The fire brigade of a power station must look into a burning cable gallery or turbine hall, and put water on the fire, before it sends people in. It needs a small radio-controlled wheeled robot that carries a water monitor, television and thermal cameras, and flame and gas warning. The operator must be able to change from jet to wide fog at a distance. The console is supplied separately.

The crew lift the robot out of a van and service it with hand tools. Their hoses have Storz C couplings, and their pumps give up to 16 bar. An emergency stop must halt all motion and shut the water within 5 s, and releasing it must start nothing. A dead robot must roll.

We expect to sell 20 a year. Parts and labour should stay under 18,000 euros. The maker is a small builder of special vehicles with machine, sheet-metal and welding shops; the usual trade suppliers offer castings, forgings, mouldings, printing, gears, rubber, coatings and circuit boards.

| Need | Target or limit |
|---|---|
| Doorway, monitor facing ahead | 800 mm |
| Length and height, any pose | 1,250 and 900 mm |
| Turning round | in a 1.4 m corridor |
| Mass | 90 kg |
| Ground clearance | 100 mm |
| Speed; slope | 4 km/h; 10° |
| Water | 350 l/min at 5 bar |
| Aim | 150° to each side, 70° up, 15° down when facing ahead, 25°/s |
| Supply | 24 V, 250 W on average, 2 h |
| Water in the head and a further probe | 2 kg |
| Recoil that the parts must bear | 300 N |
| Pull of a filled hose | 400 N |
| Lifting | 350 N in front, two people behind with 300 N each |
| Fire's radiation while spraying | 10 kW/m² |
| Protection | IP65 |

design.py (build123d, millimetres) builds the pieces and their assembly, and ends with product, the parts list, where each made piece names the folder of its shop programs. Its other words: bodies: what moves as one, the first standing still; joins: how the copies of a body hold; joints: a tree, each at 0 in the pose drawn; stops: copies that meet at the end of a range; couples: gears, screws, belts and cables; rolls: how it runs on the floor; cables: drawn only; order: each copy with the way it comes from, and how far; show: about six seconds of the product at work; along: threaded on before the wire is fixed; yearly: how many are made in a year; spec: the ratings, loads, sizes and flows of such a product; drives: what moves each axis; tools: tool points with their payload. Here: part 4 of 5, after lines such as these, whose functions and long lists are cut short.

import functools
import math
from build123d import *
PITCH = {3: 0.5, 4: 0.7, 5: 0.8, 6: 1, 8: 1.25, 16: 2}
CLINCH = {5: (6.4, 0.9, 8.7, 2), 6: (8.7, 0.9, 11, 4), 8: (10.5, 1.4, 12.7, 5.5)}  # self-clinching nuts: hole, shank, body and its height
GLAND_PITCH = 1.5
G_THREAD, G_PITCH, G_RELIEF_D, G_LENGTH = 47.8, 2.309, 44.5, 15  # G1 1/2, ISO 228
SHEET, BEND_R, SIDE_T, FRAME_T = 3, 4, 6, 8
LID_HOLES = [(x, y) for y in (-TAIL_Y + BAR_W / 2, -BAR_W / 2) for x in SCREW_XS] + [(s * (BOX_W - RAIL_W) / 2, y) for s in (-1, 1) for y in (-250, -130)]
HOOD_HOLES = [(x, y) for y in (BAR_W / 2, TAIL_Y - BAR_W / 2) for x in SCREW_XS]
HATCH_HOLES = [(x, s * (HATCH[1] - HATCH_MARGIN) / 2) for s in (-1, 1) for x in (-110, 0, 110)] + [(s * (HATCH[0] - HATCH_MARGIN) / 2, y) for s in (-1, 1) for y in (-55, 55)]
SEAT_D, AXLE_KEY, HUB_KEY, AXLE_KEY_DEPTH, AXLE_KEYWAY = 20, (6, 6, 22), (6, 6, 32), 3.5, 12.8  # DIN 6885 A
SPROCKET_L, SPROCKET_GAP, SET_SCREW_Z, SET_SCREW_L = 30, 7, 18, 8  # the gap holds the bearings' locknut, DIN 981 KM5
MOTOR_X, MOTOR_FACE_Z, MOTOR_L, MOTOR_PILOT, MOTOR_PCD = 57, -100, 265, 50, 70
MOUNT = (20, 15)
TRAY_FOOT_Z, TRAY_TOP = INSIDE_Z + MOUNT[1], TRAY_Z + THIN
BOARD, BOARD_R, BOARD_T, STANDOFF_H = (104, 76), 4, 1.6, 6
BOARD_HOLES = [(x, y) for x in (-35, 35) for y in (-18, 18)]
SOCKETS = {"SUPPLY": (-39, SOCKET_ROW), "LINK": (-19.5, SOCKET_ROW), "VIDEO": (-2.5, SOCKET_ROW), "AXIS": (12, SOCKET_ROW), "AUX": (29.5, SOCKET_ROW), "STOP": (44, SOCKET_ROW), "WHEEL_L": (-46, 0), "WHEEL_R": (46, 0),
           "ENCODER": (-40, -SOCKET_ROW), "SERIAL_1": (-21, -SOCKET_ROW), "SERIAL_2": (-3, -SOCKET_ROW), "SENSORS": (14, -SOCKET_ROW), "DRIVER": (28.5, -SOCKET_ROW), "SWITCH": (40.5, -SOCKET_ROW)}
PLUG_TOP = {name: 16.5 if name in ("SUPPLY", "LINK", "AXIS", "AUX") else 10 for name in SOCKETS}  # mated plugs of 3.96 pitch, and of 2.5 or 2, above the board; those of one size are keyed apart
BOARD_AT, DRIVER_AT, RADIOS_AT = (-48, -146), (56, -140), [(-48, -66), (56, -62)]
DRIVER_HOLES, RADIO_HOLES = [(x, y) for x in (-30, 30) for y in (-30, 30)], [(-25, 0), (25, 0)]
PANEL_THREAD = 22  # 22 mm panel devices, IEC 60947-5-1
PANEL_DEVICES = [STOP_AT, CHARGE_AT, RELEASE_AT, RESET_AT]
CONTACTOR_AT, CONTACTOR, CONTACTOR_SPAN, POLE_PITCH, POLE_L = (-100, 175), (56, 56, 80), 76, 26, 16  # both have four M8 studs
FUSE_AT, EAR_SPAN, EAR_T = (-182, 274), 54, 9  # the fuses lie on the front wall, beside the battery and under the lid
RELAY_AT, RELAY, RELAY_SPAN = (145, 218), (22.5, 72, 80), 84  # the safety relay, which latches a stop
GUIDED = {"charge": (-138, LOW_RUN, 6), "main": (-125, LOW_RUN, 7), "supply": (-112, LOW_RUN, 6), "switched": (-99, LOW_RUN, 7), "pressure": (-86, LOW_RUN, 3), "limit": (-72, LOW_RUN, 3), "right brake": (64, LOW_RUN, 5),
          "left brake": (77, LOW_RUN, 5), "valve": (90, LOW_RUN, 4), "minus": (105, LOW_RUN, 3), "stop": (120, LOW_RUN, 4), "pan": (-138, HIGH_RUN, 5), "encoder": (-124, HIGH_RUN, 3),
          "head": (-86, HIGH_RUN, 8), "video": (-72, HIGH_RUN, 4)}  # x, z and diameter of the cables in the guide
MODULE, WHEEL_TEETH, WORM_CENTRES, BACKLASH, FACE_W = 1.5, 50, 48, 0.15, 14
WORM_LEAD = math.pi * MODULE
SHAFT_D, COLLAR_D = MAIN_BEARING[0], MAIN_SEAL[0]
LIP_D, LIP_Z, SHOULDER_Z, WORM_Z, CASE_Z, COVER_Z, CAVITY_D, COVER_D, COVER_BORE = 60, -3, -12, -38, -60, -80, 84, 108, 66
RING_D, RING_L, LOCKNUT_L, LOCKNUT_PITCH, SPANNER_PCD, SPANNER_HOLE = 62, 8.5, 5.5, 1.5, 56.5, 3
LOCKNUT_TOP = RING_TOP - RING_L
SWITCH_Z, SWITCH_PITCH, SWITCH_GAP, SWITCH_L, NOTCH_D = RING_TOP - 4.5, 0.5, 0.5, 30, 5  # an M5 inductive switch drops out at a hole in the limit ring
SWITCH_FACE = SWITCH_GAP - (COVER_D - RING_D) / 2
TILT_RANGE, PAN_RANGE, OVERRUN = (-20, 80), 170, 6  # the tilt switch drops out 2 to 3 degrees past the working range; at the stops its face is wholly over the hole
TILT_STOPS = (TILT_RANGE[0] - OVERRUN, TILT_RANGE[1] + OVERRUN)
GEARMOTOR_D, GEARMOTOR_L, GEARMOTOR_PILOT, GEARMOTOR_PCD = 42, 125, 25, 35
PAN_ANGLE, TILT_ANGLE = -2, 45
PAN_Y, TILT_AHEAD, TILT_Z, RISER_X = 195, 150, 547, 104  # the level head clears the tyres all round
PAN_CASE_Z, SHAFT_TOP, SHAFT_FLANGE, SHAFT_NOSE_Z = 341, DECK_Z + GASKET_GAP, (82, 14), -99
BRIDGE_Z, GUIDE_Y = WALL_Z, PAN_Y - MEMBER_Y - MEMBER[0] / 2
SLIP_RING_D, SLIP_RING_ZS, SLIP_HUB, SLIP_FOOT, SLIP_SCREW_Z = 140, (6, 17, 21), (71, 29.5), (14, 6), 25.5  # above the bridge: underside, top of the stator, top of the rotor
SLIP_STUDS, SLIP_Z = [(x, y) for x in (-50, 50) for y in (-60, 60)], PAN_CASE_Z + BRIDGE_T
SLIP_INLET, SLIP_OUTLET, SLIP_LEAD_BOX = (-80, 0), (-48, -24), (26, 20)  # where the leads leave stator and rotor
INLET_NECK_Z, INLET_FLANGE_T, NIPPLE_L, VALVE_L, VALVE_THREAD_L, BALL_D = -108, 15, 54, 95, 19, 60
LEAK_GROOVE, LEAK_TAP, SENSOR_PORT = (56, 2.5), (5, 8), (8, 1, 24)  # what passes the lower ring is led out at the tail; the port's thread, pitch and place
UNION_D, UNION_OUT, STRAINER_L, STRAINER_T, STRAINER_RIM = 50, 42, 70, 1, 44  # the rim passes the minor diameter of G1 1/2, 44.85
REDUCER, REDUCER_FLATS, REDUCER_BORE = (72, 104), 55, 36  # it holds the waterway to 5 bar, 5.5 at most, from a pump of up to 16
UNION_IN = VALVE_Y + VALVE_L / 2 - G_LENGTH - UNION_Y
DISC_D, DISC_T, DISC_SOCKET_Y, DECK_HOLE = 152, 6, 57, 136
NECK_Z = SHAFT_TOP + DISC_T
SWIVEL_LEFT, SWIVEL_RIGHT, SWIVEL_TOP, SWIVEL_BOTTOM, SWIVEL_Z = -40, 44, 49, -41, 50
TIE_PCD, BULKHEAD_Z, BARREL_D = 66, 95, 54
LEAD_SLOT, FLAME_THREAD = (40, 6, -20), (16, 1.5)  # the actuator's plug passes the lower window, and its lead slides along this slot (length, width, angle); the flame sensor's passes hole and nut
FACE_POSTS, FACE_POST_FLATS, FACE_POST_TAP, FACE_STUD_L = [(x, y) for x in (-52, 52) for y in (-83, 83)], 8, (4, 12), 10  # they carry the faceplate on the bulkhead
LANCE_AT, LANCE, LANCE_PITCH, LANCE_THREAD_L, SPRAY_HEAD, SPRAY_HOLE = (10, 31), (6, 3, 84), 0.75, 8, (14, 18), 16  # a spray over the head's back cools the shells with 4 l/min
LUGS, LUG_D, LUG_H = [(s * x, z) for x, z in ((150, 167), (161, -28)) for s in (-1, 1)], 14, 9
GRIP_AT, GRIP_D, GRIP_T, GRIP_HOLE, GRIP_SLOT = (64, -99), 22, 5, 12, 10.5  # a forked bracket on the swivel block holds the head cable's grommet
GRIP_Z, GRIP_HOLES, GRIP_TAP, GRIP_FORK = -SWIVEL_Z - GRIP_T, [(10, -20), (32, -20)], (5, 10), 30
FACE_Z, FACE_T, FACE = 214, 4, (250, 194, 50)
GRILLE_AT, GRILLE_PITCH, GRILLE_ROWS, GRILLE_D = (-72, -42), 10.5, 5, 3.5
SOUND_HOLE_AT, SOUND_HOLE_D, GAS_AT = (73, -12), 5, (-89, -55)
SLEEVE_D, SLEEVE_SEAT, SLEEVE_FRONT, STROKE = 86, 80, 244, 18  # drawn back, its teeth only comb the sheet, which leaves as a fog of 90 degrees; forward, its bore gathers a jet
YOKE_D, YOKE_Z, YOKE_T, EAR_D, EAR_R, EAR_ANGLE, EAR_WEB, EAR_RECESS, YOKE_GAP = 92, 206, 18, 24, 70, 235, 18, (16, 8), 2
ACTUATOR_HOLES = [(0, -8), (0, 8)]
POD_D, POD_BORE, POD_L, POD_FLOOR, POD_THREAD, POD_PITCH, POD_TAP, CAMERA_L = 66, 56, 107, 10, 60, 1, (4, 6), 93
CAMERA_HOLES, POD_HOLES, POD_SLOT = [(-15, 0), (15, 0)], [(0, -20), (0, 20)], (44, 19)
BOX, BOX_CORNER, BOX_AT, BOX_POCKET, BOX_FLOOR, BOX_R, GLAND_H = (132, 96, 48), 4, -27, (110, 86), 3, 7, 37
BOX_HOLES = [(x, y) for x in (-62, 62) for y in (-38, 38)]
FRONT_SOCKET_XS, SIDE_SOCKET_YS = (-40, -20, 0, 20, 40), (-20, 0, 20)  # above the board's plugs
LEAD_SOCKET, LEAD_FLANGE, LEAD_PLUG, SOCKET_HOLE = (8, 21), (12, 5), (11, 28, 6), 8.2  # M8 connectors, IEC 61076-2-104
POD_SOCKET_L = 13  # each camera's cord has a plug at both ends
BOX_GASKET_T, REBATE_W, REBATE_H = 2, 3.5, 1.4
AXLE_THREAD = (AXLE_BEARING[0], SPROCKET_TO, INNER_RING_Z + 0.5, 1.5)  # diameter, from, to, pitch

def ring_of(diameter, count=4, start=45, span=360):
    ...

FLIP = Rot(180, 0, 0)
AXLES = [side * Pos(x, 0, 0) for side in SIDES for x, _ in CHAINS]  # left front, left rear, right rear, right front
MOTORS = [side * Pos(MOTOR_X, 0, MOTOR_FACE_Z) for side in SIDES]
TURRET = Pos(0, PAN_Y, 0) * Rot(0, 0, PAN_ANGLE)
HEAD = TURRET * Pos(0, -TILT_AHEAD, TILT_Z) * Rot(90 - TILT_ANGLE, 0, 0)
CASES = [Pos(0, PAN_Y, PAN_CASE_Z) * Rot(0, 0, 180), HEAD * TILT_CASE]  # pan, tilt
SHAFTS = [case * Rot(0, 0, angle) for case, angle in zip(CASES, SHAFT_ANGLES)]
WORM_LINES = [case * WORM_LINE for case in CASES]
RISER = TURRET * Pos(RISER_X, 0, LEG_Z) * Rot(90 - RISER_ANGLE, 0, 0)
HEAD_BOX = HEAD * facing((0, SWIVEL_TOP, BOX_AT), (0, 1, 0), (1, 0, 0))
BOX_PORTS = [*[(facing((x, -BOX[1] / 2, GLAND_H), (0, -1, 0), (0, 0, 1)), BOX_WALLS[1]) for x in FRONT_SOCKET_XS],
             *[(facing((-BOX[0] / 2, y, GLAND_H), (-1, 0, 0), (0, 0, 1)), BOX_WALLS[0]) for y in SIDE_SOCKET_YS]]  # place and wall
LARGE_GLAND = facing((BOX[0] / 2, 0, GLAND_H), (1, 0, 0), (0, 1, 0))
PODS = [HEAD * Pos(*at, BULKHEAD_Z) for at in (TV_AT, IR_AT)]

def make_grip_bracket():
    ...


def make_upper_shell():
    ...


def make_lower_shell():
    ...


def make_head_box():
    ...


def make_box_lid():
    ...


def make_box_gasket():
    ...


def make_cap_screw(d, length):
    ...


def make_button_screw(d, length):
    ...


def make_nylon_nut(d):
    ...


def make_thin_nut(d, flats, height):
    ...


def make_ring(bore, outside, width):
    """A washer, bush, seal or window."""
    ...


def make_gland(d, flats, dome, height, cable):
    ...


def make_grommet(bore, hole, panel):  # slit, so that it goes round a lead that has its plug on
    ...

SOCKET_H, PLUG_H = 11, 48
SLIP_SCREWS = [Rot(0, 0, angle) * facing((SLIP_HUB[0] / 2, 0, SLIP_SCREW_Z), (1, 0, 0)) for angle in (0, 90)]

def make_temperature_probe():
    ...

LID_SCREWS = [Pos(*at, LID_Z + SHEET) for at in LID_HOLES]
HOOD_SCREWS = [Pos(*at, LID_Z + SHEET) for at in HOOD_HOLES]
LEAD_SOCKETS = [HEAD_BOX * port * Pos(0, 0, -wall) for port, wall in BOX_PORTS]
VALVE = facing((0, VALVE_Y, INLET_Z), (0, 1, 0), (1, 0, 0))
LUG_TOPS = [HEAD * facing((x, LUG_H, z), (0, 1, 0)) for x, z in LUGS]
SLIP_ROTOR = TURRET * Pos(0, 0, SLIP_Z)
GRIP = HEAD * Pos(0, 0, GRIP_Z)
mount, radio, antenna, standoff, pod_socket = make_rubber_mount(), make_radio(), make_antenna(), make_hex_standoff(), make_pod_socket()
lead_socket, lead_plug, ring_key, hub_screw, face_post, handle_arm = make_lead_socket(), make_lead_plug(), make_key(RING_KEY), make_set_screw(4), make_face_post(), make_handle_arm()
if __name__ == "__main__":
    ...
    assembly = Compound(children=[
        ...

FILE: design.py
        HEAD * Pos(*GAS_AT, FACE_Z) * FLIP * make_ring(0, 28, 16),  # Gas sensor-1
        HEAD * Pos(*GRILLE_AT, FACE_Z + FACE_T) * make_temperature_probe(),  # Temperature probe-1
        HEAD_BOX * make_head_box(),  # Head box-1
        *[HEAD_BOX * Pos(*at, BOX_FLOOR) * standoff for at in BOARD_HOLES],  # Box standoff
        HEAD_BOX * Pos(0, 0, BOX[2] - (REBATE_H + BOX_GASKET_T) / 2) * make_box_gasket(),  # Box gasket-1
        HEAD_BOX * Pos(0, 0, BOX[2]) * make_box_lid(),  # Box lid-1
        *[HEAD_BOX * Pos(*at, BOX[2] + SHEET) * make_button_screw(4, 10) for at in BOX_HOLES],  # Box screw
        *[place * FLIP * pod_socket for place in PODS],  # Pod socket
        *[place * lead_socket for place in LEAD_SOCKETS],  # Lead socket
        *[HEAD_BOX * port * make_thin_nut(8, 11, 3) for port, _ in BOX_PORTS],  # Socket nut
        *[place * Pos(0, 0, LEAD_SOCKET[1] - LEAD_PLUG[2]) * lead_plug for place in LEAD_SOCKETS],  # Lead plug
        *[place * FLIP * Pos(0, 0, POD_SOCKET_L - LEAD_PLUG[2]) * lead_plug for place in PODS],  # Lead plug
        HEAD_BOX * LARGE_GLAND * make_gland(16, 19, 21.3, 25, 9),  # Large gland-1
        HEAD * make_upper_shell(),  # Upper shell-1
        HEAD * make_lower_shell(),  # Lower shell-1
        GRIP * make_grip_bracket(),  # Grip bracket-1
        *[GRIP * Pos(at) * FLIP * make_cap_screw(5, 12) for at in GRIP_HOLES],  # Grip screw
        GRIP * Pos(GRIP_AT) * make_grommet(8, GRIP_HOLE, GRIP_T),  # Grip grommet-1
        *[place * make_cap_screw(5, 25) for place in LUG_TOPS],  # Lug screw
        *[place * FLIP * Pos(0, 0, 2 * LUG_H) * make_nylon_nut(5) for place in LUG_TOPS],  # Lug nut
    ])


# ================================================================ the product
ALLOY, SHEET_ALLOY, STAINLESS = "aluminium 6061-T6", "aluminium 5052-H32", "stainless steel 304"
BLACK, BRIGHT, ANODISED = "black paint", "aluminium", "black anodised"


def made(name, material, finish, **more):
    return {name: {"folder": name.lower().replace(" ", "_"), "material": material, "finish": finish, **more}}


def unit(title, material, finish, grams, *threads):
    return {"bought": title, "material": material, "finish": finish, "grams": grams, **({"threads": list(threads)} if threads else {})}


def thread(male, d, start, end, pitch=None):
    along = lambda p: list(p) if isinstance(p, tuple) else [0, 0, p]
    return {"male": male, "d": d, "pitch": pitch or PITCH[d], "from": along(start), "to": along(end)}


def holes(d, places, start, end):
    return [thread(False, d, (*at, start), (*at, end)) for at in places]


def copies(name, *numbers):
    return [f"{name}-{n}" for n in numbers]


def share(name, k, each=1):
    """The copies that belong to the k-th of several like units."""
    return copies(name, *range((k - 1) * each + 1, k * each + 1))


def first(*names):
    return [f"{name}-1" for name in names]


def spot(frame, x=0.0, y=0.0, z=0.0):
    return [round(v, 4) for v in (frame * Pos(x, y, z)).position]


def heading(frame, x=0.0, y=0.0, z=1.0):
    return [round(v, 6) for v in (frame * Pos(x, y, z)).position - frame.position]


def put(names, *moves):
    """A step of the order; the moves lead from the copies' place outward."""
    names = [names] if isinstance(names, str) else names
    if len(moves) == 1:
        return {"put": names, "from": list(Vector(moves[0]).normalized()), "travel": round(Vector(moves[0]).length, 1)}
    return {"put": names, **({"path": [list(move) for move in moves]} if moves else {})}


def along(frame, travel):
    return heading(frame, 0, 0, travel)


def group(name, *steps):
    return {"group": name, "steps": list(steps)}


def ringed(names):  # rubber rings are stretched into their grooves, split rings sprung
    return {"put": names, "in_place": "opened"}


UP, DOWN, AFT, AHEAD = (0, 0, 300), (0, 0, -40), (0, 100, 0), (0, -100, 0)
WHEEL_NAMES = ["left front wheel", "left rear wheel", "right rear wheel", "right front wheel"]
DRIVE_NAMES, WORM_NAMES = ["left motor", "right motor"], ["pan worm", "tilt worm"]
WHEEL_UNIT = "wheel: tyre 3.00-10 with inner tube on a pressed split rim 2.15 x 10"  # the tube is counted with the tyre
WHEEL_MOTOR = "planetary gear motor 24 V 350 W 3000 rpm 25:1 with 2 N m spring brake, its release lever, and encoder"
HEAD_MOTOR = "planetary gear motor 42 mm 24 V 40 W 250 rpm 1.25 N m with holding brake and multi-turn absolute encoder IP65"
LIMITER = "spacer ring 6.4 x 10 x 2"
MAIN_RACE = "ball bearing 6910-2RS 50 x 72 x 12"
VALVE_UNIT = "ball valve DN40 G1 1/2 16 bar with fail-safe actuator 24 V 15 W, capacitor return, normally closed"
SLIP_UNIT = "pancake slip ring, bore 55, 3 power rings 60 V 10 A and 6 gold signal rings, with leads IP54"
ACTUATOR_UNIT, FLAME_UNIT = "linear actuator 24 V 6 W 200 N stroke 18 IP66", "infrared flame sensor 12 V 1 W IP67"
# Screws and nuts without a nylon insert are set in medium threadlocker; pipe threads, the spray lance, the screws of axle housings and inlet union, the neck disc's faces and the box standoffs in anaerobic sealant.
SEALED = " with sealing ring"  # on the screws that pass a sealed wall; the O-ring under the head is not drawn
STANDARD = {"Stator stud": "STUD M5x20", "Stator nut": "ISO7040 M5", "Rotor set screw": "ISO4026 M4x8", "Stop pin": "ISO2338 8x20", "Relay screw": "ISO7380 M5x12" + SEALED, "Face screw": "ISO4762 M4x12",
            "Grip screw": "ISO4762 M5x12", "Fuse nut": "ISO7040 M5", "Guide screw": "ISO7380 M4x8", "Camera screw": "ISO7380 M4x16" + SEALED,
            "Member nut": "CLINCH M6", "Hatch nut": "CLINCH M6", "Tail handle nut": "CLINCH M6", "Union nut": "CLINCH M6", "Bridge nut": "CLINCH M5", "Isolator nut": "CLINCH M5",
            "Battery stud": "STUD M6x16", "Tray standoff": "STANDOFF M3x8", "Toggle nut": "ISO4035 M6x0.75", "Switch nut": "ISO4035 M5x0.5", "Bridge dowel": "ISO2338 4x12",
            "Deck screw": "ISO7380 M5x12" + SEALED, "Contactor screw": "ISO7380 M5x12" + SEALED, "Isolator screw": "ISO7380 M5x20" + SEALED, "Hatch screw": "ISO7380 M6x16" + SEALED, "Post screw": "ISO7380 M8x20" + SEALED,
            "Mount screw": "ISO7380 M6x8" + SEALED, "Tray screw": "ISO7380 M4x8", "Bracket screw": "ISO4762 M8x20", "Tail handle screw": "ISO4762 M6x20" + SEALED,
            "Baffle screw": "ISO7380 M6x25", "Handle screw": "ISO4762 M6x20" + SEALED, "Housing screw": "ISO4762 M8x25", "Motor screw": "ISO4762 M6x18", "Union screw": "ISO4762 M6x25", "Box screw": "ISO7380 M4x10",
            "Board screw": "ISO4762 M3x6", "Bridge screw": "ISO4762 M6x16", "Cap screw": "ISO4762 M4x12", "Adapter screw": "ISO4762 M4x18", "Gearmotor screw": "ISO4762 M3x12", "Case screw": "ISO4762 M5x100",
            "Pan screw": "ISO4762 M5x90", "Gland screw": "ISO4762 M5x25",
            "Neck screw": "ISO4762 M6x25" + SEALED, "Barrel screw": "ISO4762 M6x65", "Actuator screw": "ISO4762 M3x10", "Pod screw": "ISO4762 M4x8", "Lug screw": "ISO4762 M5x25", "Wheel bolt": "ISO4017 M8x16",
            "Pinion set screw": "ISO4026 M6x8", "Sprocket set screw": "ISO4026 M6x8", "Axle nut": "ISO7040 M16", "Strap nut": "ISO7040 M6", "Lug nut": "ISO7040 M5", "Dome nut": "DIN1587 M6",
            "Antenna nut": "ISO4035 M10x1", "Sensor nut": "ISO4035 M16x1.5", "Vent nut": "ISO4035 M12x1.5", "Axle washer": "ISO7089 M16", "Housing washer": "ISO7089 M8",
            "Axle outer ring": "BEARING 6205", "Axle inner ring": "BEARING 6205", "Worm outer ring": "BEARING 6902", "Worm inner ring": "BEARING 6902", "Large gland": "GLAND M16",
            "Cover O-ring": "ORING 81x2", "Inlet O-ring": "ORING 47x3", "Spigot O-ring": "ORING 44x2", "Swivel O-ring": "ORING 50x3", "Bezel O-ring": "ORING 58x2"}
A2 = {"material": STAINLESS, "finish": "stainless steel"}
LOCK_THREAD = (SHAFT_D, LOCKNUT_TOP - LOCKNUT_L, LOCKNUT_TOP + 1, LOCKNUT_PITCH)
PIECES = {  # "foam" is closed-cell EPDM and "card" oil-proof gasket paper
    **made("Tub", SHEET_ALLOY, BLACK), **made("Side plate", SHEET_ALLOY, BLACK), **made("Top frame", SHEET_ALLOY, BLACK), **made("Cross member", "aluminium 6063-T6", BLACK),
    **made("Lid", SHEET_ALLOY, BLACK), **made("Hood", SHEET_ALLOY, BLACK), **made("Hood cheek", SHEET_ALLOY, BLACK), **made("Deck gasket", "foam", "black rubber"),
    **made("Cable guide", "acetal (POM)", "white plastic"), **made("Worm gasket", "card", "grey card"), **made("Cap gasket", "card", "grey card"), **made("Cover shim", "card", "grey card"),
    **made("Hatch", SHEET_ALLOY, BLACK), **made("Hatch gasket", "foam", "black rubber"),
    **made("Handle", ALLOY, "dark grey paint"), **made("Handle arm", ALLOY, "dark grey paint"), **made("Backing plate", SHEET_ALLOY, BRIGHT), **made("Battery cradle", SHEET_ALLOY, BRIGHT),
    **made("Battery pad", "foam", "black rubber"), **made("Battery strap", SHEET_ALLOY, BRIGHT), **made("Electronics tray", SHEET_ALLOY, BRIGHT), **made("Motor bracket", SHEET_ALLOY, BRIGHT),

    **made("Pan bridge", SHEET_ALLOY, BRIGHT), **made("Axle housing", ALLOY, ANODISED), **made("Stub axle", "alloy steel 42CrMo4", "zinc steel", threads=[thread(True, *AXLE_THREAD)]), **made("Bearing spacer", ALLOY, BRIGHT),
    **made("Motor post", ALLOY, BRIGHT), **made("Wheel hub", ALLOY, ANODISED), **made("Gear case", ALLOY, BRIGHT), **made("Gear cover", ALLOY, BRIGHT),
    **made("Pan limit ring", "steel C45", "zinc steel"), **made("Tilt limit ring", "steel C45", "zinc steel"),
    **made("Worm", "alloy steel 42CrMo4", "steel"), **made("Worm cap", ALLOY, BRIGHT), **made("Motor adapter", ALLOY, BRIGHT),
    **made("Locknut", "steel C45", "zinc steel", threads=[thread(False, SHAFT_D, -LOCKNUT_L, 0, LOCKNUT_PITCH)]), **made("Tilt cap", SHEET_ALLOY, BRIGHT),
    **made("Pan shaft", STAINLESS, "stainless steel", threads=[thread(True, *LOCK_THREAD)]), **made("Trunnion", STAINLESS, "stainless steel", threads=[thread(True, *LOCK_THREAD)]),
    **made("Inlet gland", ALLOY, BRIGHT), **made("Inlet nipple", ALLOY, BRIGHT), **made("Inlet union", ALLOY, BRIGHT, threads=[thread(True, G_THREAD, UNION_OUT, UNION_OUT - G_LENGTH, G_PITCH), thread(True, G_THREAD, UNION_IN, UNION_IN + G_LENGTH, G_PITCH)]), **made("Union gasket", "card", "grey card"), **made("Neck disc", SHEET_ALLOY, BLACK),
    **made("Neck flange", STAINLESS, BLACK), **made("Cross pipe", STAINLESS, BLACK), **made("Riser pipe", STAINLESS, BLACK), **made("Swivel block", ALLOY, ANODISED), **made("Barrel", ALLOY, ANODISED),
    **made("Nozzle body", ALLOY, ANODISED), **made("Baffle stem", STAINLESS, "stainless steel"), **made("Baffle", STAINLESS, "stainless steel"), **made("Pattern sleeve", ALLOY, ANODISED),
    **made("Tooth ring", ALLOY, BRIGHT), **made("Sleeve yoke", ALLOY, ANODISED), **made("Bulkhead", SHEET_ALLOY, BRIGHT), **made("Faceplate", SHEET_ALLOY, BRIGHT),
    **made("Face post", ALLOY, BRIGHT), **made("Grip bracket", SHEET_ALLOY, ANODISED),
    **made("Spray lance", STAINLESS, "stainless steel", threads=[thread(True, LANCE[0], *span, LANCE_PITCH) for span in ((0, LANCE_THREAD_L), (LANCE[2], LANCE[2] - LANCE_THREAD_L))]),
    **made("Upper shell", "PA12", BLACK), **made("Lower shell", "PA12", BLACK), **made("Camera pod", ALLOY, ANODISED, threads=[thread(False, POD_THREAD, POD_L - 13, POD_L - 3, POD_PITCH)]),
    **made("TV bezel", ALLOY, ANODISED, threads=[thread(True, POD_THREAD, -12, -3, POD_PITCH)]), **made("Thermal bezel", ALLOY, ANODISED, threads=[thread(True, POD_THREAD, -12, -3, POD_PITCH)]),
    **made("Head box", ALLOY, ANODISED), **made("Box lid", SHEET_ALLOY, ANODISED), **made("Box gasket", "foam", "black rubber"), **made("Control board", "FR4", "green plastic"),
    **{name: {"bought": standard, **(A2 if standard.startswith("ISO") else {})} for name, standard in STANDARD.items()},
    "Tyre": unit(WHEEL_UNIT, "rubber NR", "black rubber", 2000), "Rim": unit(WHEEL_UNIT, "steel", "red paint", 1050),
    "Axle seal": unit("double-lip shaft seal 30 x 55 x 7 NBR", "rubber NBR", "black rubber", 18), "Main seal": unit("shaft seal 55 x 68 x 8 NBR", "rubber NBR", "black rubber", 18),
    "Neck seal": unit("V-ring VL-150 NBR", "rubber NBR", "black rubber", 22), "Grommet": unit("split grommet 4 x 14 x 3", "rubber EPDM", "black rubber", 2),
    "Fuse stud": {"bought": "STUD M5x20", "finish": BLACK},  # its head is painted with the tub and its thread masked
    "Grip grommet": unit("split strain-relief grommet 8 x 12 x 5", "rubber EPDM", "black rubber", 2),
    "Deck spacer": unit(LIMITER, "aluminium", BRIGHT, 0.3), "Hatch spacer": unit(LIMITER, "aluminium", BRIGHT, 0.3), "Union washer": unit("thick washer DIN 7349 6.4 x 17 x 3", "stainless steel", "stainless steel", 5),
    "Housing O-ring": unit("O-ring 76 x 2 NBR", "rubber NBR", "black rubber", 1), "Housing nut": unit("self-clinching nut M8", "steel", "zinc steel", 4, thread(False, 8, -CLINCH[8][1], CLINCH[8][3])),
    "Tail handle": unit("bow handle 112, for M6 screws from the front, 1000 N", "PA6-GF30", "black plastic", 85),
    "Worm wheel": unit("throated worm wheel module 1.5, 50 teeth, right hand, CuSn12, bored 50 with keyway", "phosphor bronze", "bronze", 440),
    "Guide ring": {**unit("split guide ring PTFE 52.5 x 55.5 x 6", "PTFE", "white plastic", 3), "flexible": True},
    "Strainer": unit("conical strainer DN40, mesh 1.5", "stainless steel", "stainless steel", 25),
    "Leak nipple": unit("push-in fitting M5 for 6 mm tube", "brass", "nickel", 7, thread(True, 5, 0, -4)),
    "Leak outlet": unit("bulkhead push-in fitting M12 x 1.5 for 6 mm tube", "brass", "nickel", 18, thread(True, 12, 0, -12, GLAND_PITCH)),
    "Leak tube": {**unit("polyurethane tube 6 x 4", "TPU", "blue plastic", 5), "flexible": True},
    "Pressure sensor": unit("pressure transmitter 16 bar M8 x 1 with face seal, 12 V, output 0 to 10 V IP67", "stainless steel", "stainless steel", 30, thread(True, SENSOR_PORT[0], 0, -6, SENSOR_PORT[1])),
    "Brake release": unit("locking T-handle 22 mm with two Bowden cables and a positive-opening NC contact 24 V 2 A, sealed", "stainless steel", "stainless steel", 150, thread(True, PANEL_THREAD, 0, -18, 1)),
    "Reset button": unit("flush push button 22 mm, NO contact 24 V 2 A IP67", "PA6", "blue plastic", 25, thread(True, PANEL_THREAD, 0, -18, 1)),
    "Safety relay": unit("safety relay 24 V 2 W with monitored manual reset, two force-guided contacts 6 A", "PA6", "yellow plastic", 140, *holes(5, [(0, -RELAY_SPAN / 2), (0, RELAY_SPAN / 2)], 0, EAR_T)),
    "Slip ring stator": unit(SLIP_UNIT, "PA6-GF30", "black plastic", 240),
    "Slip ring rotor": unit(SLIP_UNIT, "aluminium", BRIGHT, 180, *[thread(False, 4, tuple(spot(place)), tuple(spot(place, z=-SET_SCREW_L))) for place in SLIP_SCREWS]),
    **{name: unit(f"in-line piston pressure reducer DN40 G1 1/2, 16 bar in, set to {bar} bar, 500 l/min, with inlet screen and gasket", "aluminium", BRIGHT, 700,
                             thread(False, G_THREAD, 0, G_LENGTH, G_PITCH), thread(True, G_THREAD, REDUCER[1], REDUCER[1] - G_LENGTH, G_PITCH)) for name, bar in (("Pressure reducer", 5), ("Guard reducer", 6.5))},
    "Spray head": unit("deflector spray nozzle M6 x 0.75, orifice 2, 4 l/min at 5 bar", "stainless steel", "stainless steel", 8, thread(False, LANCE[0], 0, LANCE_THREAD_L, LANCE_PITCH)),
    "Face stud": unit("weld stud ISO 13918 PT M4 x 10 AlMg3", SHEET_ALLOY, BRIGHT, 0.4, thread(True, FACE_POST_TAP[0], FACE_STUD_L, 0)),  # its small flange is not drawn
    "Pod socket": unit("keyed front-mount socket M8 with lead, M12 x 1.5 bush and O-ring, 30 V 4 A IP67", "brass", "nickel", 10, thread(True, 12, 0, -8, GLAND_PITCH), thread(True, LEAD_SOCKET[0], POD_SOCKET_L, 4, 1)),
    "Ring key": unit("parallel key DIN 6885 A 4 x 4 x 8", "steel", "steel", 1),
    "Lead socket": unit("keyed rear-mount socket M8 with lead, 30 V 4 A IP67", "brass", "nickel", 7, thread(True, LEAD_SOCKET[0], 0, LEAD_SOCKET[1], 1)),
    "Lead plug": unit("keyed moulded plug M8, 30 V 4 A IP67", "TPU", "black plastic", 5, thread(False, LEAD_SOCKET[0], 0, LEAD_PLUG[2], 1)),
    "Socket nut": unit("panel nut M8 x 1", "brass", "nickel", 1, thread(False, LEAD_SOCKET[0], 0, 3, 1)), "Neck nut": unit("panel nut M16 x 0.75", "brass", "nickel", 3, thread(False, 16, 0, 3, 0.75)),
    "Neck socket": unit("keyed rear-mount socket M16 with lead, 3 power and 6 signal poles, 60 V 10 A IP67", "brass", "nickel", 20, thread(True, 16, -DISC_T, SOCKET_H, 0.75)),
    "Neck plug": unit("keyed cable plug M16, 3 power and 6 signal poles, 60 V 10 A IP67", "PA6", "black plastic", 25, thread(False, 16, 4, SOCKET_H, 0.75)),
    "Hub key": unit("parallel key DIN 6885 A 6 x 6 x 32", "steel", "steel", 9),
    "Bearing nut": unit("locknut DIN 981 KM5 M25 x 1.5", "steel", "steel", 25, thread(False, AXLE_THREAD[0], 0, SPROCKET_GAP, AXLE_THREAD[3])),
    "Axle key": unit("parallel key DIN 6885 A 6 x 6 x 22", "steel", "steel", 6), "Wheel key": unit("parallel key DIN 6885-3 8 x 5 x 20", "steel", "steel", 6),
    "Axle sprocket": unit("sprocket 08B-1 26 teeth, bore 20 with keyway", "steel", "blackened steel", 480, *[thread(False, 6, (0, s * 20, SET_SCREW_Z), (0, s * SEAT_D / 2, SET_SCREW_Z)) for s in (-1, 1)]),
    "Double pinion": unit("double sprocket 08B-1 13 teeth, bore 20 with keyway", "steel", "blackened steel", 270, thread(False, 6, (0, 18.5, SPROCKET_L / 2), (0, SEAT_D / 2, SPROCKET_L / 2))),
    "Short chain": unit("roller chain 08B-1 54 links", "steel", "steel", 470), "Long chain": unit("roller chain 08B-1 72 links", "steel", "steel", 625),
    "Wheel motor": unit(WHEEL_MOTOR, "aluminium", "black paint", 3300, *holes(6, ring_of(MOTOR_PCD), 0, -13)), "Wheel motor shaft": unit(WHEEL_MOTOR, "steel", "steel", 200),
    "Gearmotor": unit(HEAD_MOTOR, "steel", "steel", 600, *holes(3, ring_of(GEARMOTOR_PCD, start=0), 0, -8)), "Gearmotor shaft": unit(HEAD_MOTOR, "steel", "steel", 15),
    "Main outer ring": unit(MAIN_RACE, "steel", "steel", 85), "Main inner ring": unit(MAIN_RACE, "steel", "steel", 50),
    "Limit switch": unit("inductive proximity switch M5 x 0.5, 12 V, PNP IP67", "stainless steel", "stainless steel", 4, thread(True, 5, SWITCH_FACE, SWITCH_FACE + SWITCH_L, SWITCH_PITCH)),
    "Elbow": unit("weld elbow DN40 90 degrees short radius 304", STAINLESS, BLACK, 200), "Inlet elbow": unit("weld elbow DN40 90 degrees short radius 6061", ALLOY, BRIGHT, 70),
    "Water valve": unit(VALVE_UNIT, "stainless steel", "stainless steel", 1000, *[thread(False, G_THREAD, s * VALVE_L / 2, s * (VALVE_L / 2 - VALVE_THREAD_L), G_PITCH) for s in (-1, 1)]),
    "Valve ball": unit(VALVE_UNIT, "stainless steel", "stainless steel", 250),
    "Hose coupling": unit("hose coupling Storz C 52 with G1 1/2 female thread and gasket", "aluminium", BRIGHT, 280, thread(False, G_THREAD, 0, G_LENGTH, G_PITCH)),
    "Swivel bush": unit("polymer plain bearing 55 x 60 x 12, bore D11 when pressed in", "acetal (POM)", "white plastic", 8),
    "Actuator": unit(ACTUATOR_UNIT, "aluminium", ANODISED, 110, *holes(3, ACTUATOR_HOLES, 0, 8)),
    "Actuator rod": unit(ACTUATOR_UNIT, "stainless steel", "stainless steel", 45, thread(True, 6, YOKE_Z - BULKHEAD_Z, YOKE_Z - BULKHEAD_Z + 16)),
    "TV camera": unit("zoom camera module 12 V 3 W", "aluminium", "black plastic", 130, *holes(4, CAMERA_HOLES, 0, 9)),
    "Thermal camera": unit("thermal camera core 384 x 288 12 V 2 W", "aluminium", "black plastic", 170, *holes(4, CAMERA_HOLES, 0, 9)),
    "TV window": unit("toughened glass disc 34 x 3", "glass", "clear", 7), "Thermal window": unit("germanium window 52 x 3", "glass", "dark grey plastic", 34),
    "Flame sensor": unit(FLAME_UNIT, "aluminium", "#e0505a paint", 140, thread(True, FLAME_THREAD[0], 0, -14, FLAME_THREAD[1])), "Flame lens": unit(FLAME_UNIT, "glass", "#c8dcf0 plastic", 3),
    "Gas sensor": unit("gas sensor module 12 V 0.5 W behind a PTFE membrane IP67", "PC", "black plastic", 12), "Temperature probe": unit("temperature probe Pt1000 M4", "brass", "brass", 2, thread(True, 4, 0, -12)),
    "Box standoff": unit("hexagon standoff M3 x 6, male and female", "brass", "brass", 2, thread(True, 3, 0, -10), thread(False, 3, STANDOFF_H, STANDOFF_H - 5)),
    "Battery": unit("LiFePO4 battery pack 25.6 V 30 Ah with protection board, thermistor and covered terminals", "ABS", "blue plastic", 5900),
    "Motor driver": unit("dual motor driver 24 V 2 x 30 A with heat sink", "aluminium", BRIGHT, 130, *holes(4, DRIVER_HOLES, 0, 7)),
    "Radio modem": unit("radio modem 868 MHz 12 V 2 W", "aluminium", ANODISED, 70, *holes(4, RADIO_HOLES, 0, 7)),
    "Video transmitter": unit("two-channel video transmitter with differential inputs 1.2 GHz 12 V 5 W", "aluminium", BRIGHT, 80, *holes(4, RADIO_HOLES, 0, 7)),
    "Antenna": unit("low-profile bulkhead antenna M10 with gasket", "ASA", "#c8ccd4 plastic", 15, thread(True, 10, 0, -12, 1)),
    "Stop button": unit("latching emergency stop button 22 mm 24 V 6 A IP67", "PA6", "red plastic", 45, thread(True, PANEL_THREAD, 0, -18, 1)),
    "Isolator": unit("two-pole battery isolator switch 48 V 100 A, four M8 studs, with gasket IP67", "PA6", "red plastic", 200),
    "Charge socket": unit("charging socket 22 mm 30 V 10 A with cap IP67", "PA6", "black plastic", 30, thread(True, PANEL_THREAD, 0, -16, 1)),
    "Toggle switch": unit("sealed toggle switch 28 V 3 A, M6 bush", "PA6", "nickel", 4, thread(True, 6, 0, 8, 0.75)),
    "Panel nut": unit("panel nut M22 x 1", "brass", "nickel", 9, thread(False, PANEL_THREAD, 0, 5, 1)),
    "Vent": unit("membrane vent M12 x 1.5", "PA6", "black plastic", 3, thread(True, 12, 0, -10, GLAND_PITCH)),
    "Drain valve": unit("one-way drain valve M12 x 1.5", "PA6", "black plastic", 4, thread(True, 12, 0, -11, GLAND_PITCH)),
    "Contactor": unit("two-pole contactor 24 V coil 2 W, 100 A, four M8 studs, sealed", "PBT-GF30", "black plastic", 450, *holes(5, [(-CONTACTOR_SPAN / 2, 0), (CONTACTOR_SPAN / 2, 0)], 0, EAR_T)),
    "Fuse block": unit("covered fuse block 58 V with one 60 A fuse and two 10 A fuses", "PBT-GF30", "black plastic", 90),
    "Rubber mount": unit("rubber mount 20 x 15, M6 female both ends", "rubber NR", "black rubber", 14, thread(False, 6, 0, 6.7), thread(False, 6, MOUNT[1], MOUNT[1] - 6.7)),
}
LIMIT_RINGS = first("Pan limit ring", "Tilt limit ring")
POD_PLUGS = copies("Lead plug", len(BOX_PORTS) + 1, len(BOX_PORTS) + 2)


def shaft_parts(k):
    return [*share("Main inner ring", k, 2), *[f"{name}-{k}" for name in ("Worm wheel", "Wheel key", "Ring key", "Locknut")], LIMIT_RINGS[k - 1]]


def case_parts(k):
    return [*[f"{name}-{k}" for name in ("Gear case", "Gear cover", "Cover shim", "Cover O-ring", "Main seal", "Limit switch", "Switch nut", "Worm cap", "Motor adapter", "Gearmotor")],
            *[c for name in ("Main outer ring", "Worm outer ring", "Worm gasket") for c in share(name, k, 2)], *[c for name in ("Cap screw", "Adapter screw", "Gearmotor screw") for c in share(name, k, 4)]]


BODIES = {
    "chassis": ["Tub-1"],
    **{body: [*[f"{name}-{k}" for name in ("Stub axle", "Bearing spacer", "Bearing nut", "Axle key", "Hub key", "Axle sprocket", "Sprocket set screw", "Wheel hub", "Axle washer", "Axle nut", "Rim", "Tyre")],
              *share("Axle inner ring", k, 2), *share("Wheel bolt", k, 4)] for k, body in enumerate(WHEEL_NAMES, 1)},
    **{body: [f"{name}-{k}" for name in ("Wheel motor shaft", "Double pinion", "Pinion set screw")] for k, body in enumerate(DRIVE_NAMES, 1)},
    **{body: [f"Worm-{k}", f"Gearmotor shaft-{k}", *share("Worm inner ring", k, 2)] for k, body in enumerate(WORM_NAMES, 1)},
    "turret": [*first("Pan shaft", "Neck disc", "Neck flange", "Spigot O-ring", "Cross pipe", "Riser pipe", "Trunnion", "Neck seal", "Neck socket", "Neck nut", "Neck plug"), *share("Neck screw", 1, 6), *share("Elbow", 1, 3),
               "Slip ring rotor-1", *share("Rotor set screw", 1, 2), *share("Swivel O-ring", 1, 2), *shaft_parts(1), *shaft_parts(2)],
    "head": [*first("Swivel block", "Swivel bush", "Tilt cap", "Barrel", "Bulkhead", "Nozzle body", "Baffle stem", "Baffle", "Baffle screw", "Actuator", "TV camera", "Thermal camera", "TV bezel", "Thermal bezel", "TV window",
                    "Thermal window", "Flame sensor", "Flame lens", "Sensor nut", "Faceplate", "Gas sensor", "Temperature probe", "Head box", "Box gasket", "Box lid", "Large gland", "Upper shell", "Lower shell"),
             *first("Cap gasket", "Grommet", "Grip bracket", "Grip grommet", "Stop pin", "Spray lance", "Spray head"), *POD_PLUGS, "Vent-2", *case_parts(2), *copies("Spigot O-ring", 2, 3), "Swivel O-ring-3", "Control board-2", *share("Board screw", 2, 4),
             *[c for name in ("Lead socket", "Socket nut", "Lead plug") for c in share(name, 1, len(BOX_PORTS))],
             *[c for name in ("Actuator screw", "Camera pod", "Pod socket", "Bezel O-ring", "Guide ring", "Grip screw") for c in share(name, 1, 2)],
             *[c for name in ("Case screw", "Barrel screw", "Pod screw", "Camera screw", "Box standoff", "Box screw", "Lug screw", "Lug nut", "Face stud", "Face post", "Face screw") for c in share(name, 1, 4)]],
    "sleeve": first("Pattern sleeve", "Tooth ring", "Sleeve yoke", "Actuator rod", "Dome nut"),
    "ball": ["Valve ball-1"],
}
GOOSENECK = ["Neck flange-1", "Elbow-1", "Cross pipe-1", "Elbow-2", "Riser pipe-1", "Elbow-3", "Trunnion-1"]
TAIL_NUTS = [c for name in ("Union nut", "Tail handle nut", "Isolator nut") for c in share(name, 1, 4)]
JOINS = [  # all welds are TIG, but for the faceplate's studs, which are shot on by capacitor discharge and leave its front unmarked
    *[[stud, "Faceplate-1", "weld"] for stud in share("Face stud", 1, 4)],
    *[[a, b, "weld"] for plate in share("Side plate", 1, 2) for a, b in ((plate, "Tub-1"), (plate, "Top frame-1"), (plate, "Cross member-1"), (plate, "Cross member-2"))], ["Tub-1", "Top frame-1", "weld"],
    *[[cheek, "Hood-1", "weld"] for cheek in share("Hood cheek", 1, 2)], *[[arm, "Handle-1", "weld"] for arm in share("Handle arm", 1, 2)], *[[a, b, "weld"] for a, b in zip(GOOSENECK, GOOSENECK[1:])],
    ["Inlet gland-1", "Inlet elbow-1", "weld"], ["Inlet elbow-1", "Inlet nipple-1", "weld"],
    *[[nut, f"Cross member-{k}", "press"] for k in (1, 2) for nut in share("Member nut", k, 2)], *[[nut, f"Side plate-{k}", "press"] for k in (1, 2) for nut in share("Housing nut", k, 8)],
    *[[c, "Pan bridge-1", "press"] for c in share("Bridge nut", 1, 4) + share("Stator stud", 1, 4)], *[[pin, "Gear case-1", "press"] for pin in share("Bridge dowel", 1, 2)],
    *[[c, "Tub-1", "press"] for c in TAIL_NUTS + share("Hatch nut", 1, len(HATCH_HOLES)) + share("Battery stud", 1, 4) + share("Fuse stud", 1, 2)], *[[c, "Electronics tray-1", "press"] for c in share("Tray standoff", 1, 4)],
    *[[c, f"Axle housing-{k}", "press"] for k in (1, 2, 3, 4) for c in (f"Axle seal-{k}", *share("Axle outer ring", k, 2))], *[[c, f"Stub axle-{k}", "press"] for k in (1, 2, 3, 4) for c in share("Axle inner ring", k, 2)],
    *[[c, f"Gear case-{k}", "press"] for k in (1, 2) for c in (f"Main seal-{k}", f"Main outer ring-{2 * k - 1}", *share("Worm outer ring", k, 2))], *[[f"Main outer ring-{2 * k}", f"Gear cover-{k}", "press"] for k in (1, 2)],
    *[[c, shaft, "press"] for k, shaft in enumerate(first("Pan shaft", "Trunnion"), 1) for c in share("Main inner ring", k, 2)], *[[c, f"Worm-{k}", "press"] for k in (1, 2) for c in share("Worm inner ring", k, 2)],
    ["Stop pin-1", "Swivel block-1", "press"], ["Swivel bush-1", "Swivel block-1", "press"], ["Baffle stem-1", "Nozzle body-1", "press"], ["Tooth ring-1", "Pattern sleeve-1", "press"], ["Sleeve yoke-1", "Pattern sleeve-1", "press"],
    ["TV window-1", "TV bezel-1", "glue"], ["Thermal window-1", "Thermal bezel-1", "glue"], ["Gas sensor-1", "Faceplate-1", "glue"], ["Battery pad-1", "Battery cradle-1", "glue"],
    *[[plate, "Tub-1", "glue"] for plate in share("Backing plate", 1, 2)],  # bedded in adhesive sealant
    ["Neck seal-1", "Neck disc-1", "press"],  # it is stretched on, and grips by its own tension
    ["Pressure reducer-1", "Inlet union-1", "glue"],  # screwed on in thread sealant, which a spanner breaks loose
]


def hinge(name, on, moves, frame, **more):
    return {"name": name, "type": "hinge", "on": on, "moves": moves, "at": spot(frame), "axis": heading(frame), **more}


# The head aims level or higher all round. The controller lets it dip only within 40 degrees of straight ahead, where deck and tyres leave room; the two ranges are listed apart
# Tilt is listed from stop to stop, and works within TILT_RANGE. Pan needs no stop: its slip ring winds nothing up.
JOINTS = [*[{**hinge(name, "chassis", name, frame), "axis": [1, 0, 0]} for name, frame in zip(WHEEL_NAMES + DRIVE_NAMES, AXLES + MOTORS)],
          hinge("pan", "chassis", "turret", TURRET * Pos(0, 0, PAN_CASE_Z + WORM_Z), range=[-PAN_RANGE - PAN_ANGLE, PAN_RANGE - PAN_ANGLE]),
          hinge("tilt", "turret", "head", CASES[1] * FLIP, range=[angle - TILT_ANGLE for angle in TILT_STOPS]),
          hinge("pan worm", "chassis", "pan worm", WORM_LINES[0]), hinge("tilt worm", "head", "tilt worm", WORM_LINES[1]),
          {**hinge("pattern", "head", "sleeve", HEAD * Pos(0, 0, YOKE_Z), range=[0, STROKE]), "type": "slide"},
          hinge("valve", "chassis", "ball", VALVE * Rot(0, 90, 0), range=[0, 90])]
COUPLES = [*[couple for k, motor in enumerate(DRIVE_NAMES, 1) for couple in (
               {"follows": motor, "drive": WHEEL_NAMES[2 * k - 2], "between": [f"Double pinion-{k}", f"Axle sprocket-{2 * k - 1}"], "belt": f"Short chain-{k}"},
               {"follows": WHEEL_NAMES[2 * k - 1], "drive": motor, "between": [f"Axle sprocket-{2 * k}", f"Double pinion-{k}"], "belt": f"Long chain-{k}"})],
           *[{"follows": name, "drive": name.split()[0], "ratio": WHEEL_TEETH, "between": [f"Worm-{k}", f"Worm wheel-{k}"]} for k, name in enumerate(WORM_NAMES, 1)]]
# Each wheel drive is listed on one wheel, and its torque is that of the whole side
DRIVES = [*[{"joint": WHEEL_NAMES[2 * k - 2], "by": [f"Wheel motor-{k}", f"Wheel motor shaft-{k}"], "rated": 45, "peak": 75, "speed": 360, "brake": True} for k in (1, 2)],  # 1.1 N m x 50 x 0.82 at 18 A; peak at 30 A
          *[{"joint": name, "by": [f"Gearmotor-{k}", f"Gearmotor shaft-{k}"], "rated": 25, "peak": 38, "speed": 30, "brake": True} for k, name in enumerate(("pan", "tilt"), 1)],  # 1.25 N m x 50 x 0.4; peak at 3.2 A
          {"joint": "pattern", "by": first("Actuator", "Actuator rod"), "rated": 200, "peak": 250, "speed": 8},
          {"joint": "valve", "by": first("Water valve", "Valve ball"), "rated": 10, "peak": 12, "speed": 30}]


def bearing(name, n):
    return [f"{name} outer ring-{n}", f"{name} inner ring-{n}"]


def axle_steps(k):
    """The outboard bearing and the spacer go in on the axle; the inboard one is pressed on by both rings at once."""
    axle, out, inward = AXLES[k - 1], along(AXLES[k - 1], 200), along(AXLES[k - 1], -140)
    return [group(f"spindle {k}", put(f"Stub axle-{k}"), put(bearing("Axle", 2 * k - 1), inward), put(f"Bearing spacer-{k}", inward)),
            group(f"axle {k}", put(f"Axle housing-{k}"), put(f"@spindle {k}", out), put(bearing("Axle", 2 * k), inward), put(f"Bearing nut-{k}", inward), put(f"Axle seal-{k}", out),
                  put([f"Axle key-{k}", f"Hub key-{k}"], heading(axle, 60, 0, 0))),
            put(f"Housing O-ring-{k}", out), put(f"@axle {k}", out), put(share("Housing washer", k, 4), out), put(share("Housing screw", k, 4), out),
            put(f"Axle sprocket-{k}", along(axle, -60), (0, -75 if axle.position.Y > 0 else 0.1, 0), UP), put(f"Sprocket set screw-{k}", UP)]


def motor_steps(k):
    motor = MOTORS[k - 1]
    return [group(f"drive {k}", put(f"Motor bracket-{k}"), put(share("Motor post", k, 4), along(motor, 50)), put(share("Bracket screw", k, 4), along(motor, -50)),
                  put([f"Wheel motor-{k}", f"Wheel motor shaft-{k}"], along(motor, -130)), put(share("Motor screw", k, 4), along(motor, 100)), put(f"Double pinion-{k}", along(motor, 100)),
                  put(f"Pinion set screw-{k}", (0, 0, 70))),
            put(f"@drive {k}", along(motor, -20), (0, -100 - motor.position.Y, 0), UP), put(share("Post screw", k, 4), along(motor, 60))]


def gear_steps(k, shaft):
    """The worm drive is built up on its shaft, which stands in the case."""
    case, line, below = CASES[k - 1], WORM_LINES[k - 1], along(CASES[k - 1], -120)
    return [put(f"Wheel key-{k}", heading(SHAFTS[k - 1], 4, 0, 0), below), put(f"Worm wheel-{k}", below),
            {**put(f"Worm-{k}", along(line, 120)), "lead": WORM_LEAD, "at": spot(line)}, put(bearing("Worm", 2 * k - 1), along(line, -60)), put(bearing("Worm", 2 * k), along(line, 60)),
            put(f"Worm gasket-{2 * k - 1}", along(line, -60)), put(f"Worm gasket-{2 * k}", along(line, 60)), put(f"Worm cap-{k}", along(line, -60)), put(share("Cap screw", k, 4), along(line, -60)),
            group(f"gearmotor {k}", put([f"Gearmotor-{k}", f"Gearmotor shaft-{k}"]), put(f"Motor adapter-{k}", along(line, -50)), put(share("Gearmotor screw", k, 4), along(line, -50))),
            put(f"@gearmotor {k}", along(line, 60)), put(share("Adapter screw", k, 4), along(line, 160)),
            group(f"cover {k}", put(f"Gear cover-{k}"), put(bearing("Main", 2 * k), along(case, 40)), ringed([f"Cover O-ring-{k}"])), put(f"Cover shim-{k}", below), put(f"@cover {k}", below),
            put(f"Ring key-{k}", heading(SHAFTS[k - 1], 3, 0, 0), below), put(LIMIT_RINGS[k - 1], below), put(f"Locknut-{k}", below),
            group(f"switch {k}", put(f"Limit switch-{k}"), put(f"Switch nut-{k}", heading(case, 0, 30, 0))), put(f"@switch {k}", heading(case, 0, -60, 0))]


def case_group(k):
    return group(f"case {k}", put(f"Gear case-{k}"), put(f"Main seal-{k}", along(CASES[k - 1], -90)), put(bearing("Main", 2 * k - 1), along(CASES[k - 1], -90)))


def pod_group(k, name):
    ahead = along(HEAD, 130)
    return [group(f"bezel {k}", put(f"{name} bezel-1"), put(f"{name} window-1", along(HEAD, -40)), ringed([f"Bezel O-ring-{k}"])),
            group(f"pod {k}", put(f"Camera pod-{k}"), put(f"Pod socket-{k}", along(HEAD, -30)), put(f"{name} camera-1", ahead), put(share("Camera screw", k, 2), along(HEAD, -30)), put(f"@bezel {k}", ahead)),
            put(f"@pod {k}", along(HEAD, 200)), put(share("Pod screw", k, 2), along(HEAD, -60)), put(POD_PLUGS[k - 1], along(HEAD, -30))]


FORWARD, OVER, LEFT = along(HEAD, 250), heading(HEAD, 0, 200, 0), heading(HEAD, -250, 0, 0)
FROM_TAIL = [(0, -150, 0), UP]
BELOW, PORTS_AHEAD = (0, 0, -120), len(FRONT_SOCKET_XS)
# For service: the chains are set from outside, by the axle housings behind the wheels; the lid uncovers battery, fuses and boards; the belly hatch uncovers contactor, relay, isolator and valve, and once the union
# is out the inlet drops through it with its two seals; the reducers, unscrewed from the bolted union, free the strainer; four screws free the head's shells; every instrument unplugs at the head box,
# and its plug passes the bulkhead.
ORDER = [
    put("Tub-1"), put("Side plate-1", (-60, 0, 0)), put("Side plate-2", (60, 0, 0)),
    *[step for k in (1, 2) for step in (group(f"member {k}", put(f"Cross member-{k}"), put(share("Member nut", k, 2), DOWN)), put(f"@member {k}", UP))], put("Top frame-1", UP),
    put(share("Battery stud", 1, 4), (0, 0, -60)), put(share("Fuse stud", 1, 2), AHEAD), put(TAIL_NUTS, (0, -40, 0), UP),
    put(share("Hatch nut", 1, 3), UP), put(share("Hatch nut", 1, len(HATCH_HOLES))[3:], (0, 0, 20), (0, -30, 0), UP),
    *[put(share("Housing nut", k, 4), along(axle, -40), (0, -65 if axle.position.Y > 0 else 0.1, 0), UP) for k, axle in enumerate(AXLES, 1)],
    put(share("Tail handle", 1, 2), AFT), put(share("Tail handle screw", 1, 4), AFT),
    group("handle", put("Handle-1"), put(share("Handle arm", 1, 2), AFT)), put("@handle", AHEAD), put(share("Backing plate", 1, 2), AFT, UP), put(share("Handle screw", 1, 4), AFT, UP),
    group("cradle", put("Battery cradle-1"), put("Battery pad-1", UP)), put("@cradle", UP),
    put("Fuse block-1", (0, 60, 0), UP), put(share("Fuse nut", 1, 2), (0, 60, 0), UP),
    *[step for k in (1, 2, 3, 4) for step in axle_steps(k)],
    put(first("Stop button", "Isolator", "Charge socket", "Brake release", "Reset button", "Vent", "Leak outlet"), AFT), put(share("Isolator screw", 1, 4), AFT),
    put([*share("Panel nut", 1, len(PANEL_DEVICES)), "Vent nut-1"], (0, -45, 0), UP),
    put("Vent nut-2", *FROM_TAIL), put("Contactor-1", (0, -100, 0), UP), put(share("Contactor screw", 1, 2), AFT),
    put("Safety relay-1", (0, -100, 0), UP), put(share("Relay screw", 1, 2), AFT),
    *motor_steps(2), *motor_steps(1), *[{"put": [chain], "in_place": "threaded"} for name in ("Short chain", "Long chain") for chain in share(name, 1, 2)],
    put("Cable guide-1", UP), put(share("Guide screw", 1, 2), (0, -30, 0), UP),
    case_group(1), group("bridge", put("Pan bridge-1"), put(share("Bridge nut", 1, 4), UP), put(share("Stator stud", 1, 4), DOWN)),
    group("pan drive", put("@case 1"), put(share("Bridge dowel", 1, 2), UP), put("@bridge", UP), put(first("Slip ring stator", "Slip ring rotor"), UP), put("Pan shaft-1", UP), *gear_steps(1, "Pan shaft-1"),
          put(share("Pan screw", 1, 4), BELOW), put(share("Stator nut", 1, 4), UP), *[put(f"Rotor set screw-{k}", along(SLIP_ROTOR * place, 60)) for k, place in enumerate(SLIP_SCREWS, 1)]),
    put("@pan drive", UP), put(share("Bridge screw", 1, 4), UP),
    group("inlet", put("Inlet gland-1"), put("Inlet elbow-1", DOWN), put("Inlet nipple-1", AFT), ringed(share("Inlet O-ring", 1, 2)), put("Leak nipple-1", (40, 0, 0)), put(first("Water valve", "Valve ball"), AFT)),
    put("@inlet", (0, 0, -24), (0, -25, 0), (0, 0, -80), (0, 13, 0), BELOW), put(share("Gland screw", 1, 4), (0, 0, -160)), put("Pressure sensor-1", (-15, 0, 0), BELOW),
    {"put": ["Leak tube-1"], "in_place": "threaded"},
    put("Union gasket-1", AFT), put("Inlet union-1", AFT), put(share("Union washer", 1, 4), AFT), put(share("Union screw", 1, 4), AFT),
    put("Strainer-1", AFT), put("Pressure reducer-1", AFT), put("Guard reducer-1", AFT), put("Hose coupling-1", AFT),
    group("hatch", put("Hatch-1"), put("Drain valve-1", UP), put("Vent nut-3", DOWN), put("Hatch gasket-1", UP), put(share("Hatch spacer", 1, len(HATCH_HOLES)), UP)),
    put("@hatch", DOWN), put(share("Hatch screw", 1, len(HATCH_HOLES)), DOWN),
    put("Battery-1", UP), put(share("Battery strap", 1, 2), UP), put(share("Strap nut", 1, 4), UP), put(share("Rubber mount", 1, 4), UP), put(share("Mount screw", 1, 4), DOWN),
    group("electronics", put("Electronics tray-1"), put(share("Tray standoff", 1, 4), (0, 0, -150)), put("Control board-1", UP), put(share("Board screw", 1, 4), UP),
          put(first("Motor driver", "Radio modem", "Video transmitter"), UP), put(share("Tray screw", 1, 8), (0, 0, -150))),
    put("@electronics", UP), put(share("Mount screw", 2, 4), UP), put("Deck gasket-1", UP), put(share("Deck spacer", 1, len(LID_HOLES + HOOD_HOLES)), UP),
    group("hood", put("Hood-1"), put("Hood cheek-1", (-40, 0, 0)), put("Hood cheek-2", (40, 0, 0)), put(share("Antenna", 1, 2), UP), put(share("Antenna nut", 1, 2), (0, 0, -100))),
    put("@hood", UP), group("disc", put("Neck disc-1"), ringed(["Neck seal-1"]), put("Neck socket-1", DOWN), put("Neck nut-1", UP)), put("@disc", UP),
    group("lid", put("Lid-1"), put("Toggle switch-1", DOWN), put("Toggle nut-1", UP)), put("@lid", UP), put(share("Deck screw", 1, len(LID_SCREWS + HOOD_SCREWS)), UP),
    group("swivel", put("Swivel block-1"), put(first("Swivel bush", "Stop pin"), heading(HEAD, 40, 0, 0)), put("Grip bracket-1", along(HEAD, -40)), put(share("Grip screw", 1, 2), along(HEAD, -40)),
          put("Grip grommet-1", heading(HEAD * Rot(0, 0, GRIP_FORK), 0, -40, 0))), case_group(2),
    group("barrel", put("Barrel-1"), ringed(copies("Spigot O-ring", 2, 3))),
    group("nozzle", put("Nozzle body-1"), put("Baffle stem-1", along(HEAD, -150)), put("Baffle-1", FORWARD), put("Baffle screw-1", FORWARD), ringed(["Swivel O-ring-3", *share("Guide ring", 1, 2)])),
    group("sleeve", put("Pattern sleeve-1"), put("Tooth ring-1", FORWARD), put("Sleeve yoke-1", along(HEAD, -60))),

    group("face", put("Faceplate-1"), put(share("Face stud", 1, 4), along(HEAD, -30)), put(share("Face post", 1, 4), along(HEAD, -30)), put("Gas sensor-1", along(HEAD, -30)), put("Temperature probe-1", FORWARD)),
    group("instruments", put("Bulkhead-1"), put("Grommet-1", FORWARD), put(first("Actuator", "Actuator rod"), FORWARD), put(share("Actuator screw", 1, 2), along(HEAD, -40)), put(first("Flame sensor", "Flame lens"), FORWARD),
          put("Sensor nut-1", along(HEAD, -40)), *pod_group(1, "TV"), *pod_group(2, "Thermal")),
    group("spray", put("Spray lance-1"), put("Spray head-1", OVER)),
    group("box", put("Head box-1"), put("Large gland-1", heading(HEAD, 40, 0, 0)), put("Vent-2", along(HEAD, -40))),
    group("monitor", put("Neck flange-1"), put("Elbow-1", UP), put("Cross pipe-1", heading(TURRET, 40, 0, 0)), put("Elbow-2", heading(TURRET, 40, 0, 0)), put("Riser pipe-1", along(RISER, 40)),
          put("Elbow-3", along(RISER, 40)), put("Trunnion-1", LEFT), ringed(["Spigot O-ring-1", *share("Swivel O-ring", 1, 2)]), put("@swivel", LEFT), put("@case 2", LEFT), *gear_steps(2, "Trunnion-1"),
          put("Cap gasket-1", LEFT), put("Tilt cap-1", LEFT), put(share("Case screw", 1, 4), LEFT), put("@barrel", FORWARD), put("@instruments", FORWARD), put("@nozzle", FORWARD), put(share("Barrel screw", 1, 4), FORWARD),
          put("@sleeve", FORWARD), put("Dome nut-1", FORWARD), put("@face", FORWARD), put(share("Face screw", 1, 4), along(HEAD, -60)), put("Lower shell-1", heading(HEAD, 0, -200, 0))),
    put("@monitor", UP), put(share("Neck screw", 1, 6), UP), put("Neck plug-1", UP),
    put("@box", OVER), put(share("Box standoff", 1, 4), OVER), put("Control board-2", OVER), put(share("Board screw", 2, 4), OVER),
    *[step for numbers, way in ((range(1, PORTS_AHEAD + 1), Vector(along(HEAD, 1))), (range(PORTS_AHEAD + 1, len(BOX_PORTS) + 1), Vector(heading(HEAD, -1, 0, 0)))) for step in (
        put(copies("Lead socket", *numbers), -25 * way, OVER), put(copies("Socket nut", *numbers), 20 * way, OVER), put(copies("Lead plug", *numbers), 10 * way, OVER))],
    put("Box gasket-1", OVER), put("Box lid-1", OVER), put(share("Box screw", 1, 4), OVER), put("@spray", OVER),
    put("Upper shell-1", OVER), put(share("Lug screw", 1, 4), OVER), put(share("Lug nut", 1, 4), heading(HEAD, 0, -100, 0)),
    *[step for k, axle in enumerate(AXLES, 1) for out in [along(axle, 150)] for step in (
        put(f"Wheel hub-{k}", out), put(f"Axle washer-{k}", out), put(f"Axle nut-{k}", out), put([f"Rim-{k}", f"Tyre-{k}"], out), put(share("Wheel bolt", k, 4), out))],
]


def cable(d, colour, *route):
    """A cable along straight runs with round bends. route: corners, and before them the name of the body that they lie on."""
    bodies, points, body = [], [], "chassis"
    for item in route:
        if isinstance(item, str):
            body = item
        else:
            bodies.append(body)
            points.append(Vector(spot({"head": HEAD, "turret": TURRET}.get(body, Pos()), *item)))
    ways = [(b - a).normalized() for a, b in zip(points, points[1:])]
    through = [(bodies[0], points[0], ways[0])]
    for body, point, come, go in zip(bodies[1:], points[1:], ways, ways[1:]):
        reach = 3.3 * d * math.tan(math.radians(come.get_angle(go)) / 2)
        for at, way in ((point - come * reach, come), (point + go * reach, go)):
            if (at - through[-1][1]).dot(way) > 2:
                through.append((body, at, way))
    through = [p for p in through if (p[1] - points[-1]).length > 2] + [(bodies[-1], points[-1], ways[-1])]
    return {"d": d, "finish": f"{colour} rubber", "through": [[body, [round(v, 2) for v in at], [round(v, 3) for v in way]] for body, at, way in through]}


def plug(name, level):
    """The first two corners of a cable that leaves a plug of the chassis board and turns at that level."""
    x, y = BOARD_AT[0] + SOCKETS[name][0], BOARD_AT[1] + SOCKETS[name][1]
    return (x, y, TRAY_TOP + STANDOFF_H + BOARD_T + 6), (x, y, level)


def guided(name):
    """The corners before and behind the cable guide."""
    x, z, _ = GUIDED[name]
    return (x, GUIDE_Y - 22, z), (x, GUIDE_Y + 40, z)


def head_plug(name):
    """The last two corners of a lead that comes down on a plug of the head board."""
    x, z = SOCKETS[name][0], BOX_AT - SOCKETS[name][1]
    return (x, GLAND_Y, z), (x, SWIVEL_TOP + BOX_FLOOR + STANDOFF_H + BOARD_T + PLUG_TOP[name], z)


def on_socket(k, *reaches):
    """Points on the axis of the head box's k-th socket, so far out from the inside of its wall."""
    port, wall = BOX_PORTS[k]
    return [tuple((HEAD.inverse() * HEAD_BOX * port * Pos(0, 0, reach - wall)).position) for reach in reaches]


def box_entry(k, run=18):
    """The last corners of a cable that is plugged into the k-th socket."""
    end = LEAD_SOCKET[1] - LEAD_PLUG[2] + LEAD_PLUG[1]
    return on_socket(k, end + run, end)


def pigtail(k, name, run):
    """The k-th socket's own lead, to its plug on the board."""
    return cable(2, "grey", "head", *on_socket(k, -LEAD_FLANGE[1], -LEAD_FLANGE[1] - run), *head_plug(name)[run < 10:])


def to_stator(name):
    """The corners of a cable from the guide up to the slip ring's stator."""
    x, z = GUIDED[name][0], SLIP_Z + sum(SLIP_RING_ZS[:2]) / 2
    return *guided(name), (x, 160, z), (x, PAN_Y - SLIP_LEAD_BOX[1] / 2, z)


def rotor_lead(side):
    """One of the two leads of the slip ring's rotor: they lie on it and turn with it, and are long enough to fit the neck socket with its disc lifted."""
    (x, y), z, apart = SLIP_OUTLET, SLIP_Z + SLIP_RING_ZS[2] + 2.5, 2.5 * side
    return cable(4, "black", "turret", (x - apart, y + 6, z), (x - apart, 28 + apart / 2, z), (-26 - apart / 2, DISC_SOCKET_Y + apart, z), (0, DISC_SOCKET_Y + apart, z), (0, DISC_SOCKET_Y + apart, NECK_Z - DISC_T - 4))


GLAND_Y, RELAY_SIDE, POD_PLUG_Z = SWIVEL_TOP + GLAND_H, RELAY_AT[0] - RELAY[0] / 2, BULKHEAD_Z - POD_SOCKET_L + LEAD_PLUG[2] - LEAD_PLUG[1]
